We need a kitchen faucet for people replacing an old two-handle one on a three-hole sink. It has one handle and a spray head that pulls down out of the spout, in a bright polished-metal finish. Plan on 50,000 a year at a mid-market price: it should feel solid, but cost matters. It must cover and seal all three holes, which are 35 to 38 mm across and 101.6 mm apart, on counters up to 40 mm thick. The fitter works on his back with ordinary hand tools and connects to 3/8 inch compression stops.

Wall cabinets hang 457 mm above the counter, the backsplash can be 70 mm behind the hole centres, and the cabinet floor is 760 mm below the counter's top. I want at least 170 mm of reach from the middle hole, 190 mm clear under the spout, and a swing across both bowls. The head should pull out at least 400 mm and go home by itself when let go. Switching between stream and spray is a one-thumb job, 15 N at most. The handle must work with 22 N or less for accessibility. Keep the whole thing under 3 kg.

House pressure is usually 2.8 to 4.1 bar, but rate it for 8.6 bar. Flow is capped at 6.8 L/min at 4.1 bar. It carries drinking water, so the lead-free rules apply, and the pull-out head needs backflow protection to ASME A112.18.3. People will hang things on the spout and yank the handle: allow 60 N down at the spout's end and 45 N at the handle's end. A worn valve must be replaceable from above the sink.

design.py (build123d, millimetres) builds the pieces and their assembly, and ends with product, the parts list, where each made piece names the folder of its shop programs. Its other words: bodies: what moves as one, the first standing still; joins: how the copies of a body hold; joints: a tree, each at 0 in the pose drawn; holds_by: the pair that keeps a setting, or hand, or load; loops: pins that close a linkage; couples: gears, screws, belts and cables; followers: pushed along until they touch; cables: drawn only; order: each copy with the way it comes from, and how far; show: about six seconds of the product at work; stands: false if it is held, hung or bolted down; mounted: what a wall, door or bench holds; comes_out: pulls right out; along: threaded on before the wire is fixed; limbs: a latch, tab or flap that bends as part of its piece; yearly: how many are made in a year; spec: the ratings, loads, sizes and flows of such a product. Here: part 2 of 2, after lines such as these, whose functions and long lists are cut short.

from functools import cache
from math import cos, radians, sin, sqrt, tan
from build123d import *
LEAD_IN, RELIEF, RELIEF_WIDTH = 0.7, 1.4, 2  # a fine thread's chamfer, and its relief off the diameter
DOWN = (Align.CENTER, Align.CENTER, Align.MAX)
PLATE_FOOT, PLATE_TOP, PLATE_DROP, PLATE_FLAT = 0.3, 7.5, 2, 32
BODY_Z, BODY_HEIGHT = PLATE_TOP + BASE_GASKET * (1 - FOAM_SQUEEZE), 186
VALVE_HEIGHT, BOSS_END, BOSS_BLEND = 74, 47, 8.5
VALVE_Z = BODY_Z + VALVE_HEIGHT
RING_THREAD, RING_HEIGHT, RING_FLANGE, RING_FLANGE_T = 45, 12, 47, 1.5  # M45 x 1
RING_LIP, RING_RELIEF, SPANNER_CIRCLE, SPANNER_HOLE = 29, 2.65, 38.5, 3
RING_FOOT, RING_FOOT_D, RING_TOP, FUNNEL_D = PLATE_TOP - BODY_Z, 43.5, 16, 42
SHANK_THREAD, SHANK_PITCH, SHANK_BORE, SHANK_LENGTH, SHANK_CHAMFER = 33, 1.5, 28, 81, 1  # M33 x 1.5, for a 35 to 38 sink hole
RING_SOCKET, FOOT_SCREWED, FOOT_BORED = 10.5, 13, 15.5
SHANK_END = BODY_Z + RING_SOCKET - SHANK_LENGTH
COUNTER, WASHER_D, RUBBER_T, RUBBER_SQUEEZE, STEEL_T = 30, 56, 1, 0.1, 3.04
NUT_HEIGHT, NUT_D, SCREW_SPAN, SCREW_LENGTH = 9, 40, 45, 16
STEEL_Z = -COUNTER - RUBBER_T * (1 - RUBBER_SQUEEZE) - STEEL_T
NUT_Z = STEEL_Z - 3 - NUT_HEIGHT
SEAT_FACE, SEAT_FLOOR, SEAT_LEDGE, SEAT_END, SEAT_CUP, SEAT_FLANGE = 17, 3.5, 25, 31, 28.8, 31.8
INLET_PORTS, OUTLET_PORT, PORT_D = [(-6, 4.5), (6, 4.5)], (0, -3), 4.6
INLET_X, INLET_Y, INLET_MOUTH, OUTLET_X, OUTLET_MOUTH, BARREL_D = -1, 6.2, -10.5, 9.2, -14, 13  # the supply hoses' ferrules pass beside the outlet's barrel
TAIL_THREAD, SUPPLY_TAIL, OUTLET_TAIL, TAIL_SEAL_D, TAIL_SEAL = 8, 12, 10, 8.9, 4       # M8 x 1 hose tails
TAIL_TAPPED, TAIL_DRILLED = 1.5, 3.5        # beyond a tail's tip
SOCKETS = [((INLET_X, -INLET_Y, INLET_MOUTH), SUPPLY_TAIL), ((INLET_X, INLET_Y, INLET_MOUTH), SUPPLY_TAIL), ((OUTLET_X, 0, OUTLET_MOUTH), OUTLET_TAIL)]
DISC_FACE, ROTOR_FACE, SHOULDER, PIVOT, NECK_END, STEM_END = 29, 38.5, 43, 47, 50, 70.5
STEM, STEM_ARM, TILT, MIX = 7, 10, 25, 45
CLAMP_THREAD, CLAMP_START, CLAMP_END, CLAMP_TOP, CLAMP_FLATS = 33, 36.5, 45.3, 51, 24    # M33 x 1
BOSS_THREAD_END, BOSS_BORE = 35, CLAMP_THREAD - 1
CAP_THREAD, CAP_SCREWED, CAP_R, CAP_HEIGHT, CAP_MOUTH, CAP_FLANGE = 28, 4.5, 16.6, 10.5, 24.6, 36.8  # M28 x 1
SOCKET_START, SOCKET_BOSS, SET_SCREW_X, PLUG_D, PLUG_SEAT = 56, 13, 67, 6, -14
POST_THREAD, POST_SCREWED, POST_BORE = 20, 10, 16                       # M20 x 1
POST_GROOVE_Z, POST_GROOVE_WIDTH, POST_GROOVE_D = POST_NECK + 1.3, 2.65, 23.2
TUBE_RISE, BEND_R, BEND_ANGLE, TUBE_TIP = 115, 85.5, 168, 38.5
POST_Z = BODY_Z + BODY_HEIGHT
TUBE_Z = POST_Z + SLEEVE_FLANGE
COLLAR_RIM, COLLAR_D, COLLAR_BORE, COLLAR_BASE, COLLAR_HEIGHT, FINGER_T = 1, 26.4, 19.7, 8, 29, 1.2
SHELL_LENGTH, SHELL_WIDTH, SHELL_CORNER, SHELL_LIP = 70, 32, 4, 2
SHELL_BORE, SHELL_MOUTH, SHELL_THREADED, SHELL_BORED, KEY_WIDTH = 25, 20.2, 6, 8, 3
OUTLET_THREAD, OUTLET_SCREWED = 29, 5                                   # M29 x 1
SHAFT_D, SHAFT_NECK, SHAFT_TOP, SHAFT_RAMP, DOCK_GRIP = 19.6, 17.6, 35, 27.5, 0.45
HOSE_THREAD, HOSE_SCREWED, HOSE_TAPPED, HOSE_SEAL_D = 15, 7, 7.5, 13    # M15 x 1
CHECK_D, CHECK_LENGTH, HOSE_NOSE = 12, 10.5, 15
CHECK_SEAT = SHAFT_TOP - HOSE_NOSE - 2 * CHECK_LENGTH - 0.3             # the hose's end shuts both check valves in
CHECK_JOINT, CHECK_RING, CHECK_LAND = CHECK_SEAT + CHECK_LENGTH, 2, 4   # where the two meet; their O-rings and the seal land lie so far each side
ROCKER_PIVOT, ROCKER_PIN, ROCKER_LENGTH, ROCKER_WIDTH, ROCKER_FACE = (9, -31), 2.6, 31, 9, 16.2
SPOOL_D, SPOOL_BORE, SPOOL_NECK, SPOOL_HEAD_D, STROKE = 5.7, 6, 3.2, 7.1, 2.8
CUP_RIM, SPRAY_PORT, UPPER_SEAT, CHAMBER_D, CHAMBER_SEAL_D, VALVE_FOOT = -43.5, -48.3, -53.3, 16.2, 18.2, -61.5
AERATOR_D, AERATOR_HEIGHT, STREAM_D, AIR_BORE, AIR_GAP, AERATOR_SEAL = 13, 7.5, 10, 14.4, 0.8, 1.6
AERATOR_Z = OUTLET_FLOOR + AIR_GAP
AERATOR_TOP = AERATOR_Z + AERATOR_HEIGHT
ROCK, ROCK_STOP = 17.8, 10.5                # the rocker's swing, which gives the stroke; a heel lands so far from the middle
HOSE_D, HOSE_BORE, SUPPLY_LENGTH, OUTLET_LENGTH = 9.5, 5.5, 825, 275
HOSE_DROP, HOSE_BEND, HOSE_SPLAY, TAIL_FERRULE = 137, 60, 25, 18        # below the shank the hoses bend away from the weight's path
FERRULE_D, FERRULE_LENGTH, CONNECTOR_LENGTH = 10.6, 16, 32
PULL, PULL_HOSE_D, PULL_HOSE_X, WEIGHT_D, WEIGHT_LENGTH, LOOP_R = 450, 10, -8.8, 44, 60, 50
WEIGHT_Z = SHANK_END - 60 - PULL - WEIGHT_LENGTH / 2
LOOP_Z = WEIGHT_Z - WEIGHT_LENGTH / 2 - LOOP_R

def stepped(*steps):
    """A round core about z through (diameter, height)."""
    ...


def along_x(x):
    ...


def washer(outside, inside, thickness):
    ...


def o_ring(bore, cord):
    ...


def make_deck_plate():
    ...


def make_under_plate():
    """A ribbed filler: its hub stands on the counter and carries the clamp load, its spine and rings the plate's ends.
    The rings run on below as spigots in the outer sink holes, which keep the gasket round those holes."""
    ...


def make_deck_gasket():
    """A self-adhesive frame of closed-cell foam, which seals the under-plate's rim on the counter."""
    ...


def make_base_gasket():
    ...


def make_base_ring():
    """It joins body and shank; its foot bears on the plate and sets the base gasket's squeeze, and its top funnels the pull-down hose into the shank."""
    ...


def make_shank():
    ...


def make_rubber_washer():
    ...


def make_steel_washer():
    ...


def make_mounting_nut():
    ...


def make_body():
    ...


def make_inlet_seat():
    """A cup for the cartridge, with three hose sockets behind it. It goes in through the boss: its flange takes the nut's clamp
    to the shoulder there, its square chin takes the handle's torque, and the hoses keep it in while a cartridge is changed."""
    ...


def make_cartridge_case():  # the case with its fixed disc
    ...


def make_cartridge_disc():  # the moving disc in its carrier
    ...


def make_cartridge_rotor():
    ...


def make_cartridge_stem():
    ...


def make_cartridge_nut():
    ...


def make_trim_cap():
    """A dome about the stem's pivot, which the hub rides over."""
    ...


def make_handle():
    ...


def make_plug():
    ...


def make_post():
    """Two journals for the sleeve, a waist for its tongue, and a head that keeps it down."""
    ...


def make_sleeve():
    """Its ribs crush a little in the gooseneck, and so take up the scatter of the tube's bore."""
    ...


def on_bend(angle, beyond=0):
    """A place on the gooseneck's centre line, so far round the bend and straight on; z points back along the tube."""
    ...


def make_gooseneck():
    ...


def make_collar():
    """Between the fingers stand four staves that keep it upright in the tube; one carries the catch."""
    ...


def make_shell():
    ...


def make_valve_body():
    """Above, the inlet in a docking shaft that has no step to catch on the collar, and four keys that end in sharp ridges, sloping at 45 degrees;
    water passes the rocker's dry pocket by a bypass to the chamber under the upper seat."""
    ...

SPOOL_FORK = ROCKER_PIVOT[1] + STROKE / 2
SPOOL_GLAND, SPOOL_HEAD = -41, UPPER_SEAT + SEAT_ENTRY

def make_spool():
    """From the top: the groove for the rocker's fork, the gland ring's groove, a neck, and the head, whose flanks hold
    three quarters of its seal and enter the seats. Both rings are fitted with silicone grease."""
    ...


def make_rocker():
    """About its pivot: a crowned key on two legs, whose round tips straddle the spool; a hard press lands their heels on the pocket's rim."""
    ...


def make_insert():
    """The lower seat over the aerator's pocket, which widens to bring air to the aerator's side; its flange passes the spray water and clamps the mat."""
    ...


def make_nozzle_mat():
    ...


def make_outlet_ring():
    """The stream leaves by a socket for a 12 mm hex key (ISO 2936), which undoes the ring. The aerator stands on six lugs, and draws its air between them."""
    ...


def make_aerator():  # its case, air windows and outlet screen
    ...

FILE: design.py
def make_check_valve(ring=CHECK_RING):  # its case, with the groove for its O-ring
    with BuildPart() as case:
        add(washer(CHECK_D - 0.3, 7, CHECK_LENGTH))
        with Locations((0, 0, ring - 1)):
            add(washer(CHECK_D, 9.6, 2), mode=Mode.SUBTRACT)
    return case.part


def make_second_check_valve():
    return make_check_valve(ring=CHECK_LENGTH - CHECK_RING)

def hose_end_place(length):
    """The free end of a fixed hose, so far along it from the tail's shoulder; z points back along the hose."""
    return Pos(0, HOSE_BEND, -HOSE_DROP) * Rot(HOSE_SPLAY, 0, 0) * Pos(0, -HOSE_BEND, HOSE_DROP + radians(HOSE_SPLAY) * HOSE_BEND - length)


def fixed_hose(length, tail):
    """A braided hose on an M8 x 1 tail, with a groove for its O-ring."""
    with BuildPart() as hose:
        with BuildLine(Plane.YZ) as path:
            drop = Line((0, -TAIL_FERRULE), (0, -HOSE_DROP))
            curve = JernArc(drop @ 1, drop % 1, HOSE_BEND, HOSE_SPLAY)
            PolarLine(curve @ 1, length - HOSE_DROP - curve.length, direction=curve % 1)
        with BuildSketch(Plane.XY.offset(-TAIL_FERRULE)):
            Circle(HOSE_D / 2)
            Circle(HOSE_BORE / 2, mode=Mode.SUBTRACT)
        sweep(path=path.line)
        add(stepped((TAIL_THREAD - 1, tail), (TAIL_THREAD, tail - 0.5), (TAIL_THREAD, TAIL_SEAL), (6.5, TAIL_SEAL), (6.5, TAIL_SEAL - 2.3), (TAIL_SEAL_D - 0.2, TAIL_SEAL - 2.3),
                    (TAIL_SEAL_D - 0.2, 0), (FERRULE_D, 0), (FERRULE_D, -TAIL_FERRULE)))
        add(stepped((HOSE_BORE, -TAIL_FERRULE), (HOSE_BORE, 0), (4.5, 0), (4.5, tail)), mode=Mode.SUBTRACT)
    return hose.part


def make_supply_hose():
    """It ends in a 3/8 inch compression nut (9/16-24)."""
    end = hose_end_place(SUPPLY_LENGTH) * Rot(180, 0, 0)
    with BuildPart() as hose:
        add(fixed_hose(SUPPLY_LENGTH, SUPPLY_TAIL))
        with BuildSketch(end):
            RegularPolygon(15.9 / 2, 6, major_radius=False)
        extrude(amount=12)
        add(end * Pos(0, 0, -16) * washer(11.5, HOSE_BORE + 1, 16))
        add(end * stepped((HOSE_BORE, 0), (HOSE_BORE, 4), (14.29, 4), (14.29, 12)), mode=Mode.SUBTRACT)
    return hose.part


def make_hose_plug():
    """An 8 mm quick plug under its ferrule, slim enough to thread through spout and body."""
    with BuildPart() as plug:
        add(stepped((FERRULE_D, FERRULE_LENGTH), (FERRULE_D, 0), (8, 0), (8, -3), (7, -3), (7, -5), (8, -5), (8, -14)))
        Cylinder(HOSE_BORE / 2, 3 * FERRULE_LENGTH, mode=Mode.SUBTRACT)
    return plug.part


def make_outlet_hose():
    with BuildPart() as hose:
        add(fixed_hose(OUTLET_LENGTH, OUTLET_TAIL))
        add(hose_end_place(OUTLET_LENGTH + FERRULE_LENGTH) * make_hose_plug())
    return hose.part


def make_quick_connector():  # its two O-rings and release clips are left out
    with BuildPart() as connector:
        Cylinder(7.5, CONNECTOR_LENGTH / 2, align=DOWN)
        add(stepped((8, 0), (8, -3), (7.2, -4), (7.2, -5), (8, -5), (8, -14), (HOSE_BORE, -14), (HOSE_BORE, -CONNECTOR_LENGTH / 2)), mode=Mode.SUBTRACT)
        mirror(about=Plane.XY.offset(-CONNECTOR_LENGTH / 2))
    return connector.part


def make_hose_end():  # the ball joint as one piece
    """The pull-down hose's end, M15 x 1."""
    with BuildPart() as end:
        add(stepped((HOSE_SEAL_D - 0.2, -HOSE_NOSE), (HOSE_SEAL_D - 0.2, -14), (10.6, -14), (10.6, -12), (HOSE_SEAL_D - 0.2, -12), (HOSE_SEAL_D - 0.2, -HOSE_SCREWED),
                    (HOSE_THREAD, -HOSE_SCREWED), (HOSE_THREAD, 0), (17.5, 0), (17.5, 2), (12.5, 10), (12.5, 18), (PULL_HOSE_D, 22)))
        Cylinder(3, 60, mode=Mode.SUBTRACT)
    return end.part


def make_weight():  # its two halves and their screws as one piece
    with BuildPart() as weight:
        Cylinder(WEIGHT_D / 2, WEIGHT_LENGTH)
        fillet(weight.edges().filter_by(GeomType.CIRCLE), 12)
        Cylinder(PULL_HOSE_D / 2, WEIGHT_LENGTH, mode=Mode.SUBTRACT)
    return weight.part


def make_clamp_screw():
    with BuildPart() as screw:
        add(stepped((3.8, -SCREW_LENGTH), (5, 0.6 - SCREW_LENGTH), (5, 0), (9.5, 0), (9.5, 1.7), (5.7, 3.7)))
        with Locations((0, 0, 3.7)):
            for angle in (0, 90):
                Box(4.8, 1, 2.2, rotation=(0, 0, angle), align=DOWN, mode=Mode.SUBTRACT)
    return screw.part


def make_set_screw():
    with BuildPart() as screw:
        add(stepped((3.8, -8), (5, -7.4), (5, 0)))
        with BuildSketch():
            RegularPolygon(1.25, 6, major_radius=False)
        extrude(amount=-3.1, mode=Mode.SUBTRACT)
    return screw.part


deck = Pos(0, 0, -VALVE_Z - INLET_MOUTH - (hose_end_place(SUPPLY_LENGTH) * Pos(0, -15.9 / 2, -12)).position.Z)  # the supply hoses' nuts hang lowest
valve = deck * Pos(0, 0, VALVE_Z)
valve_axis = valve * along_x(0).location
neck = deck * Pos(0, 0, TUBE_Z)
head = neck * on_bend(BEND_ANGLE, TUBE_TIP + COLLAR_RIM)
tails = [valve * Pos(mouth) * Rot(0, 0, turn) for (mouth, _), turn in zip(SOCKETS, (-100, -80, -90))]  # the hoses run off sideways, between bowls and wall
flip = Rot(180, 0, 0)
connector = tails[2] * hose_end_place(OUTLET_LENGTH + FERRULE_LENGTH)
hose_plug = connector * Pos(0, 0, -CONNECTOR_LENGTH) * flip
weight = deck * Pos(PULL_HOSE_X, 0, WEIGHT_Z)

if __name__ == "__main__":
    supply_hose, clamp_screw = make_supply_hose(), make_clamp_screw()
    assembly = Compound(children=[
        deck * Pos(0, 0, BODY_Z) * make_body(),  # Body-1
        deck * make_deck_plate(),  # Deck plate-1
        deck * make_under_plate(),  # Under-plate-1
        deck * make_deck_gasket(),  # Deck gasket-1
        deck * Pos(0, 0, PLATE_TOP) * make_base_gasket(),  # Base gasket-1
        deck * Pos(0, 0, BODY_Z) * make_base_ring(),  # Base ring-1
        deck * Pos(0, 0, SHANK_END) * make_shank(),  # Shank-1
        deck * Pos(0, 0, -COUNTER - RUBBER_T) * make_rubber_washer(),  # Rubber washer-1
        deck * Pos(0, 0, STEEL_Z) * make_steel_washer(),  # Steel washer-1
        deck * Pos(0, 0, NUT_Z) * make_mounting_nut(),  # Mounting nut-1
        *[deck * Pos(side * SCREW_SPAN / 2, 0, STEEL_Z - SCREW_LENGTH) * flip * clamp_screw for side in (-1, 1)],  # Clamp screw
        valve * make_inlet_seat(),  # Inlet seat-1
        *[valve_axis * Pos(y, z, SEAT_FACE + 0.6) * o_ring(5, 1.5) for y, z in (*INLET_PORTS, OUTLET_PORT)],  # Port O-ring
        valve * make_cartridge_case(),  # Cartridge case-1
        valve * make_cartridge_disc(),  # Cartridge disc-1
        valve * make_cartridge_rotor(),  # Cartridge rotor-1
        valve * make_cartridge_stem(),  # Cartridge stem-1
        valve_axis * make_cartridge_nut(),  # Cartridge nut-1
        valve_axis * Pos(0, 0, PIVOT) * make_trim_cap(),  # Trim cap-1
        valve * make_handle(),  # Handle-1
        valve * Pos(SET_SCREW_X, 0, -STEM / 2 - 8) * flip * make_set_screw(),  # Set screw-1
        valve * Pos(SET_SCREW_X, 0, PLUG_SEAT) * make_plug(),  # Plug-1
        deck * Pos(0, 0, POST_Z) * make_post(),  # Post-1
        deck * Pos(0, 0, POST_Z) * make_sleeve(),  # Sleeve-1
        deck * Pos(0, 0, POST_Z + POST_GROOVE_Z + POST_GROOVE_WIDTH / 2) * o_ring(23, 2),  # Swivel O-ring-1
        neck * make_gooseneck(),  # Gooseneck-1
        head * make_collar(),  # Collar-1
        head * make_shell(),  # Shell-1
        head * make_valve_body(),  # Valve body-1
        head * make_spool(),  # Spool-1
        head * Pos(0, 0, SPOOL_GLAND) * o_ring(3.5, 1.5),  # Gland O-ring-1
        head * Pos(0, 0, SPOOL_HEAD) * o_ring(4, 2),  # Diverter O-ring-1
        head * Pos(0, *ROCKER_PIVOT) * Rot(-ROCK / 2, 0, 0) * make_rocker(),  # Rocker-1
        head * make_insert(),  # Insert-1
        head * Pos(0, 0, VALVE_FOOT + 1.95) * o_ring(15.5, 1.5),  # Insert O-ring-1
        head * Pos(0, 0, CUP_RIM - 1.05) * o_ring(21, 1.5),  # Outlet O-ring-1
        head * make_nozzle_mat(),  # Nozzle mat-1
        head * make_outlet_ring(),  # Outlet ring-1
        head * Pos(0, 0, AERATOR_Z) * make_aerator(),  # Aerator-1

        head * Pos(0, 0, AERATOR_TOP + AERATOR_SEAL / 2) * o_ring(9, 2),  # Aerator O-ring-1
        head * Pos(0, 0, CHECK_JOINT) * make_check_valve(),  # Check valve-1
        head * Pos(0, 0, CHECK_SEAT) * make_second_check_valve(),  # Second check valve-1

        *[head * Pos(0, 0, CHECK_JOINT + side * CHECK_RING) * o_ring(9.5, 1.5) for side in (1, -1)],  # Check O-ring
        head * Pos(0, 0, SHAFT_TOP) * make_hose_end(),  # Hose end-1
        head * Pos(0, 0, SHAFT_TOP - 13) * o_ring(10, 1.5),  # Hose O-ring-1
        *[tail * supply_hose for tail in tails[:2]],  # Supply hose
        tails[2] * make_outlet_hose(),  # Outlet hose-1
        *[tail * Pos(0, 0, TAIL_SEAL - 1.15) * o_ring(6.5, 1.5) for tail in tails],  # Tail O-ring
        connector * make_quick_connector(),  # Quick connector-1
        hose_plug * make_hose_plug(),  # Hose plug-1
        weight * make_weight(),  # Weight-1
    ])


def at(place, *point):
    return list((place * Pos(*point)).position)


def way(place, *direction):
    return list((place * Pos(*direction)).position - place.position)


def thread(d, pitch, start, end, male=False):
    """Between two points, or two heights on the piece's axis."""
    start, end = (p if isinstance(p, tuple) else (0, 0, p) for p in (start, end))
    return {"male": male, "d": d, "pitch": pitch, "from": start, "to": end}


def made(folder, material, finish, *threads, **words):
    return {"folder": folder, "material": material, "finish": finish, **({"threads": threads} if threads else {}), **words}


def bought(name, material, finish, *threads, **words):
    return {"bought": name, "material": material, "finish": finish, **({"threads": threads} if threads else {}), **words}


def seal(size):
    return {"bought": f"ORING {size}", "material": "rubber EPDM"}


def put(*copies, side=(0, 0, 1), travel=40):
    return {"put": copies, "from": side, "travel": travel}


CARTRIDGE = "ceramic-disc mixer cartridge 25 mm, 34 bar"
HOSES = ["Supply hose-1", "Supply hose-2", "Outlet hose-1"]
FINGERS = [(1, 1), (-1, 1), (-1, -1), (1, -1)]  # the quadrants of the collar's fingers, which spread as the head docks
BELOW, RIGHT, HEAD_UP, HEAD_DOWN = (0, 0, -1), (1, 0, 0), way(head, 0, 0, 1), way(head, 0, 0, -1)

product = {
    "name": "Pull-down kitchen faucet",
    "yearly": 50000,
    "pieces": {
        "Body": made("body", "zinc", "chrome", thread(RING_THREAD, 1, RING_FLANGE_T, FOOT_SCREWED), thread(POST_THREAD, 1, BODY_HEIGHT, BODY_HEIGHT - POST_SCREWED),
                     thread(CLAMP_THREAD, 1, (BOSS_END, 0, VALVE_HEIGHT), (BOSS_THREAD_END, 0, VALVE_HEIGHT))),
        "Deck plate": made("deck_plate", "stainless steel 304", "chrome"),
        "Under-plate": made("under_plate", "ABS", "black plastic"),
        "Deck gasket": made("deck_gasket", "foam", "black rubber"),
        "Base gasket": made("base_gasket", "foam", "black rubber"),
        "Base ring": made("base_ring", "brass CW617N", "brass", thread(RING_THREAD, 1, RING_FLANGE_T + RELIEF_WIDTH, RING_HEIGHT, True), thread(SHANK_THREAD, SHANK_PITCH, RING_FOOT, RING_SOCKET - RING_RELIEF)),
        "Shank": made("shank", "brass CW617N", "brass", thread(SHANK_THREAD, SHANK_PITCH, 0, SHANK_LENGTH, True)),
        "Rubber washer": made("rubber_washer", "rubber EPDM", "black rubber"),
        "Steel washer": made("steel_washer", "galvanised steel DX51D", "zinc steel"),
        "Mounting nut": made("mounting_nut", "zinc", "zinc", thread(SHANK_THREAD, SHANK_PITCH, 0, NUT_HEIGHT),
                             *[thread(5, 0.8, (x, 0, 0), (x, 0, NUT_HEIGHT)) for x in (-SCREW_SPAN / 2, SCREW_SPAN / 2)]),
        "Inlet seat": made("inlet_seat", "PPS-GF40", "black plastic",
                           *[thread(TAIL_THREAD, 1, (x, y, z + TAIL_SEAL), (x, y, z + tail + TAIL_TAPPED)) for (x, y, z), tail in SOCKETS]),
        "Cartridge nut": made("cartridge_nut", "brass CW617N", "brass", thread(CLAMP_THREAD, 1, CLAMP_START, CLAMP_END, True), thread(CAP_THREAD, 1, CLAMP_END + RELIEF_WIDTH, CLAMP_TOP, True)),
        "Trim cap": made("trim_cap", "ABS", "chrome", thread(CAP_THREAD, 1, 0, CAP_SCREWED)),
        "Handle": made("handle", "zinc", "chrome", thread(5, 0.8, (SET_SCREW_X, 0, PLUG_SEAT), (SET_SCREW_X, 0, -STEM / 2))),
        "Plug": made("plug", "silicone", "grey rubber"),
        "Post": made("post", "brass CW617N", "brass", thread(POST_THREAD, 1, -POST_SCREWED, -RELIEF_WIDTH, True)),
        "Sleeve": made("sleeve", "acetal (POM)", "dark grey plastic"),
        "Gooseneck": made("gooseneck", "stainless steel 304", "chrome"),
        "Collar": made("collar", "acetal (POM)", "grey plastic"),
        "Shell": made("shell", "ABS", "chrome", thread(OUTLET_THREAD, 1, -SHELL_LENGTH, SHELL_THREADED - SHELL_LENGTH)),
        "Valve body": made("valve_body", "acetal (POM)", "dark grey plastic", thread(HOSE_THREAD, 1, SHAFT_TOP, SHAFT_TOP - HOSE_TAPPED)),
        "Spool": made("spool", "acetal (POM)", "white plastic"),
        "Rocker": made("rocker", "acetal (POM)", "dark grey plastic"),
        "Insert": made("insert", "acetal (POM)", "white plastic"),
        "Nozzle mat": made("nozzle_mat", "silicone", "dark grey rubber"),
        "Outlet ring": made("outlet_ring", "ABS", "grey plastic", thread(OUTLET_THREAD, 1, -SHELL_LENGTH, OUTLET_SCREWED - SHELL_LENGTH, True)),
        "Cartridge case": bought(CARTRIDGE, "acetal (POM)", "blue plastic"),
        "Cartridge disc": bought(CARTRIDGE, "ceramic", "white plastic"),
        "Cartridge rotor": bought(CARTRIDGE, "acetal (POM)", "white plastic"),
        "Cartridge stem": bought(CARTRIDGE, "stainless steel 304", "stainless steel"),
        "Aerator": bought("aerator insert 13 mm, 6.8 L/min", "acetal (POM)", "grey plastic"),
        "Check valve": bought("check valve insert 12 mm with screen and 6.8 L/min regulator", "acetal (POM)", "white plastic"),
        "Second check valve": bought("check valve insert 12 mm", "acetal (POM)", "white plastic"),  # two barriers to backflow, as ASME A112.18.3 asks
        "Hose end": bought("pull-down hose 1700 mm, nylon braid, with M15x1 ball end", "stainless steel 304", "stainless steel", thread(HOSE_THREAD, 1, -HOSE_SCREWED, 0, True)),
        # PEX in a stainless braid, with brass ends
        "Supply hose": bought("braided PEX supply hose 850 mm, M8x1 with thread lock, to 3/8 compression", "HDPE", "stainless steel",
                              thread(TAIL_THREAD, 1, SUPPLY_TAIL, TAIL_SEAL, True), grams=140, flexible=True),
        "Outlet hose": bought("braided PEX hose 300 mm, M8x1 with thread lock, to quick plug", "HDPE", "stainless steel", thread(TAIL_THREAD, 1, OUTLET_TAIL, TAIL_SEAL, True), grams=50, flexible=True),
        "Hose plug": bought("8 mm quick plug, crimped on the pull-down hose as sold", "stainless steel 304", "stainless steel"),
        "Quick connector": bought("double-ended hose quick connector 8 mm", "acetal (POM)", "black plastic"),
        "Weight": bought("clamp-on hose weight 550 g, iron in a plastic case", "cast iron", "black plastic", grams=550),
        "Clamp screw": {"bought": f"ISO7045 M5x{SCREW_LENGTH}"},
        "Set screw": {"bought": "ISO4026 M5x8", "material": "stainless steel 304"},
        "Port O-ring": seal("5x1.5"), "Tail O-ring": seal("6.5x1.5"), "Swivel O-ring": seal("23x2"), "Hose O-ring": seal("10x1.5"), "Check O-ring": seal("9.5x1.5"),
        "Gland O-ring": seal("3.5x1.5, silicone greased"), "Diverter O-ring": seal("4x2, silicone greased"), "Insert O-ring": seal("15.5x1.5"), "Outlet O-ring": seal("21x1.5"), "Aerator O-ring": seal("9x2"),
    },
    "bodies": {
        "frame": ["Body-1"],
        "rotor": ["Cartridge rotor-1"],
        "handle": ["Cartridge stem-1", "Handle-1", "Set screw-1", "Plug-1"],
        "disc": ["Cartridge disc-1"],
        "spout": ["Gooseneck-1", "Sleeve-1", "Collar-1"],
        "head": ["Shell-1", "Valve body-1", "Insert-1", "Insert O-ring-1", "Outlet O-ring-1", "Nozzle mat-1", "Outlet ring-1", "Aerator-1", "Aerator O-ring-1",
                 "Check valve-1", "Second check valve-1", "Check O-ring-1", "Check O-ring-2", "Hose end-1", "Hose O-ring-1"],
        "rocker": ["Rocker-1"],
        "spool": ["Spool-1", "Gland O-ring-1", "Diverter O-ring-1"],
        "weight": ["Weight-1"],
    },
    "joins": [
        ["Gooseneck-1", "Sleeve-1", "snap"], ["Collar-1", "Gooseneck-1", "snap"], ["Rocker-1", "Valve body-1", "snap"], ["Plug-1", "Handle-1", "press"],
        ["Quick connector-1", "Outlet hose-1", "snap"], ["Hose plug-1", "Quick connector-1", "snap"], ["Deck gasket-1", "Under-plate-1", "glue"],
        # Screwed tight with a thread lock that undoes with the tool
        ["Post-1", "Body-1", "glue"], ["Base ring-1", "Body-1", "glue"], ["Shank-1", "Base ring-1", "glue"], ["Set screw-1", "Handle-1", "glue"],
        # Loose on the shank until the faucet is fitted, then clamped to the counter by the two screws
        ["Base ring-1", "Deck plate-1", "rests"], ["Deck plate-1", "Under-plate-1", "rests"],
    ],
    "joints": [
        # The cartridge's own stops end both moves, and the friction of its discs keeps them set
        {"name": "mix", "type": "hinge", "on": "frame", "moves": "rotor", "at": at(valve, PIVOT, 0, 0), "axis": RIGHT, "range": [-MIX, MIX], "holds_by": ["Cartridge case-1", "Cartridge rotor-1"]},
        {"name": "flow", "type": "hinge", "on": "rotor", "moves": "handle", "at": at(valve, PIVOT, 0, 0), "axis": [0, 1, 0], "range": [0, TILT], "holds_by": ["Cartridge rotor-1", "Cartridge stem-1"]},
        {"name": "disc", "type": "slide", "on": "rotor", "moves": "disc", "at": at(valve, DISC_FACE, 0, 0), "axis": [0, 0, 1], "range": [0, STEM_ARM * sin(radians(TILT))]},
        {"name": "swivel", "type": "hinge", "on": "frame", "moves": "spout", "at": at(deck, 0, 0, POST_Z), "axis": [0, 0, 1], "holds_by": ["Swivel O-ring-1", "Gooseneck-1"]},
        # The collar's lips catch the shaft's ramp; out of the dock the head moves freely on its hose
        {"name": "pull", "type": "slide", "on": "spout", "moves": "head", "at": at(head, 0, 0, 0), "axis": HEAD_DOWN, "range": [0, PULL], "comes_out": True, "holds_by": ["Collar-1", "Valve body-1"]},
        {"name": "rocker", "type": "hinge", "on": "head", "moves": "rocker", "at": at(head, 0, *ROCKER_PIVOT), "axis": RIGHT, "range": [0, ROCK]},
        # While water runs, its pressure also keeps the spool on either seat
        {"name": "diverter", "type": "slide", "on": "head", "moves": "spool", "at": at(head, 0, 0, SPOOL_GLAND), "axis": HEAD_DOWN, "range": [0, STROKE], "holds_by": ["Gland O-ring-1", "Valve body-1"]},
        # The weight is clamped on the hose's rising leg, and so pulls with all of its weight
        {"name": "weight", "type": "cord", "on": "frame", "moves": "weight", "at": at(deck, PULL_HOSE_X, 0, SHANK_END), "axis": BELOW, "range": [-PULL, 0]},
    ],
    "loops": [{"between": ["disc", "handle"], "type": "slot", "along": RIGHT, "at": at(valve, PIVOT - STEM_ARM, 0, 0), "axis": [0, 1, 0]},
              {"between": ["spool", "rocker"], "type": "slot", "along": way(head, 0, 1, 0), "at": at(head, 0, 0.1, SPOOL_FORK), "axis": RIGHT}],
    "couples": [{"follows": "weight", "drive": "pull", "ratio": -1, "cable": True}],
    "limbs": [{"name": f"finger {k}", "of": "Collar-1", "box": [[min(3 * x, 14 * x), min(3 * y, 14 * y), COLLAR_BASE + 1], [max(3 * x, 14 * x), max(3 * y, 14 * y), COLLAR_HEIGHT + 1]],
               "at": at(head, 7.8 * x, 7.8 * y, COLLAR_BASE + 1), "axis": way(head, -y, x, 0), "range": [0, 3]} for k, (x, y) in enumerate(FINGERS, 1)],
    "followers": [{"joint": f"finger {k}", "between": [f"finger {k}", "Valve body-1"], "toward": -1} for k in range(1, 5)],
    # The pull-down hose, which carries the water from Hose plug to Hose end and is one bought unit with them
    "cables": [{"d": PULL_HOSE_D, "finish": "black rubber", "through": [
        ["frame", at(hose_plug, 0, 0, FERRULE_LENGTH), way(hose_plug, 0, 0, 1)],
        ["weight", at(deck, PULL_HOSE_X + LOOP_R, 0, LOOP_Z), [-1, 0, 0]],
        *[["weight", at(weight, 0, 0, side * WEIGHT_LENGTH / 2), [0, 0, 1]] for side in (-1, 1)],
        ["frame", at(deck, PULL_HOSE_X, 0, SHANK_END), [0, 0, 1]],
        ["frame", at(valve, -12.5, 0, 0), [0, 0, 1]],
        ["frame", at(valve, -4, 0, 50), [0.1, 0, 1]],
        ["frame", at(deck, 0, 0, POST_Z - POST_SCREWED), [0, 0, 1]],
        *[["spout", at(neck * on_bend(a), 0, 0, 0), way(on_bend(a), 0, 0, -1)] for a in (0, 50, 100, 145)],
        ["head", at(head, 0, 0, SHAFT_TOP + 22), HEAD_DOWN]]}],
    "order": [
        put("Body-1"), put("Inlet seat-1", side=RIGHT, travel=60),
        *[{"group": f"hose {k}", "steps": [put(hose), put(f"Tail O-ring-{k}")]} for k, hose in enumerate(HOSES, 1)],
        *[put(f"@hose {k}", side=BELOW, travel=100) for k in (1, 2, 3)],
        put("Base ring-1", side=BELOW, travel=830),
        put("Shank-1", side=BELOW, travel=830),
        {"group": "cartridge", "steps": [put("Cartridge case-1", "Cartridge disc-1", "Cartridge rotor-1", "Cartridge stem-1"),
                                         put("Port O-ring-1", "Port O-ring-2", "Port O-ring-3", side=(-1, 0, 0))]},
        put("@cartridge", side=RIGHT), put("Cartridge nut-1", side=RIGHT), put("Trim cap-1", side=RIGHT), put("Handle-1", side=RIGHT),
        put("Set screw-1", side=BELOW), put("Plug-1", side=BELOW),
        {"group": "swivel", "steps": [put("Post-1"), put("Sleeve-1", side=BELOW, travel=70), put("Swivel O-ring-1")]},
        put("@swivel"), put("Gooseneck-1", travel=70),
        put("Collar-1", side=HEAD_DOWN),
        {"group": "spray head", "steps": [
            put("Valve body-1"), put("Outlet O-ring-1", side=HEAD_DOWN),
            {"group": "diverter", "steps": [put("Spool-1"), put("Gland O-ring-1", side=HEAD_UP), put("Diverter O-ring-1", side=HEAD_DOWN)]},
            put("@diverter", side=HEAD_DOWN), put("Insert O-ring-1", side=HEAD_DOWN), put("Insert-1", side=HEAD_DOWN),
            put("Aerator O-ring-1", side=HEAD_DOWN), put("Aerator-1", side=HEAD_DOWN), put("Shell-1", side=HEAD_UP, travel=110),
            {"group": "outlet", "steps": [put("Outlet ring-1"), put("Nozzle mat-1", side=HEAD_UP)]}, put("@outlet", side=HEAD_DOWN),
            put("Rocker-1", side=way(head, 0, 1, 0)),
            *[{"group": f"check {k}", "steps": [put(check), put(f"Check O-ring-{k}", side=HEAD_UP)]} for k, check in enumerate(("Check valve-1", "Second check valve-1"), 1)],
            put("@check 2", side=HEAD_UP), put("@check 1", side=HEAD_UP),
            {"group": "pull-down hose", "steps": [put("Hose end-1"), put("Hose O-ring-1", side=HEAD_DOWN)]},
            put("@pull-down hose", side=HEAD_UP)]},
        put("@spray head", side=HEAD_DOWN, travel=60),  # its hose is first threaded, plug ahead, down spout, body and shank
        {"group": "under-plate", "steps": [put("Under-plate-1"), put("Deck gasket-1", side=BELOW)]},
        *[put(copy, side=BELOW, travel=830) for copy in ("Base gasket-1", "Deck plate-1", "@under-plate", "Rubber washer-1", "Steel washer-1", "Mounting nut-1")],
        put("Clamp screw-1", "Clamp screw-2", side=BELOW),
        *[put(copy, side=way(connector, 0, 0, -1)) for copy in ("Quick connector-1", "Hose plug-1")],
        put("Weight-1", side=(-1, 0, 0), travel=80),
    ],
    "show": [{"move": {"flow": TILT}, "seconds": 0.8}, {"move": {"mix": MIX}, "seconds": 0.6}, {"move": {"mix": -30}, "seconds": 0.7},
             {"move": {"pull": 150}, "seconds": 1}, {"move": {"rocker": ROCK}, "seconds": 0.3}, {"move": {"pull": 0}, "seconds": 0.8},
             {"move": {"swivel": 60}, "seconds": 0.8}, {"move": {"swivel": 0, "mix": 0, "flow": 0, "rocker": 0}, "seconds": 1}],
    "stands": False,
    "mounted": ["Under-plate-1", "Rubber washer-1"],  # the clamp screws squeeze the counter, which is left out, between these two
    "spec": {
        "grams": 2700,  # with 130 of pull-down hose
        "mates": [["Shank-1", "M33x1.5"]],
        "loads": [{"joint": "flow", "newtons": 45}, {"joint": "mix", "newtons": 45}, {"on": "Gooseneck-1", "newtons": 60, "way": BELOW, "at": at(head, 0, 0, 20)},
                  {"in": "Inlet seat-1", "bar": 8.6}, {"in": "Valve body-1", "bar": 8.6}],
        "flows": [
            *[{"of": "water", "bar": 8.6, "in": at(tail, 0, 0, SUPPLY_TAIL + 2), "out": at(tails[2], 0, 0, OUTLET_TAIL + 2), "open": {"flow": TILT}, "shut": {"flow": 0}, "bore": 3} for tail in tails[:2]],
            {"of": "water", "bar": 4.1, "in": at(head, 0, 0, CHECK_SEAT - 3), "out": at(head, 0, 0, AERATOR_TOP - 1), "open": {"diverter": 0}, "shut": {"diverter": STROKE}},
            {"of": "water", "bar": 4.1, "in": at(head, 0, 0, CHECK_SEAT - 3), "out": at(head, 8, 0, SPRAY_PORT), "open": {"diverter": STROKE}, "shut": {"diverter": 0}}],
    },
}
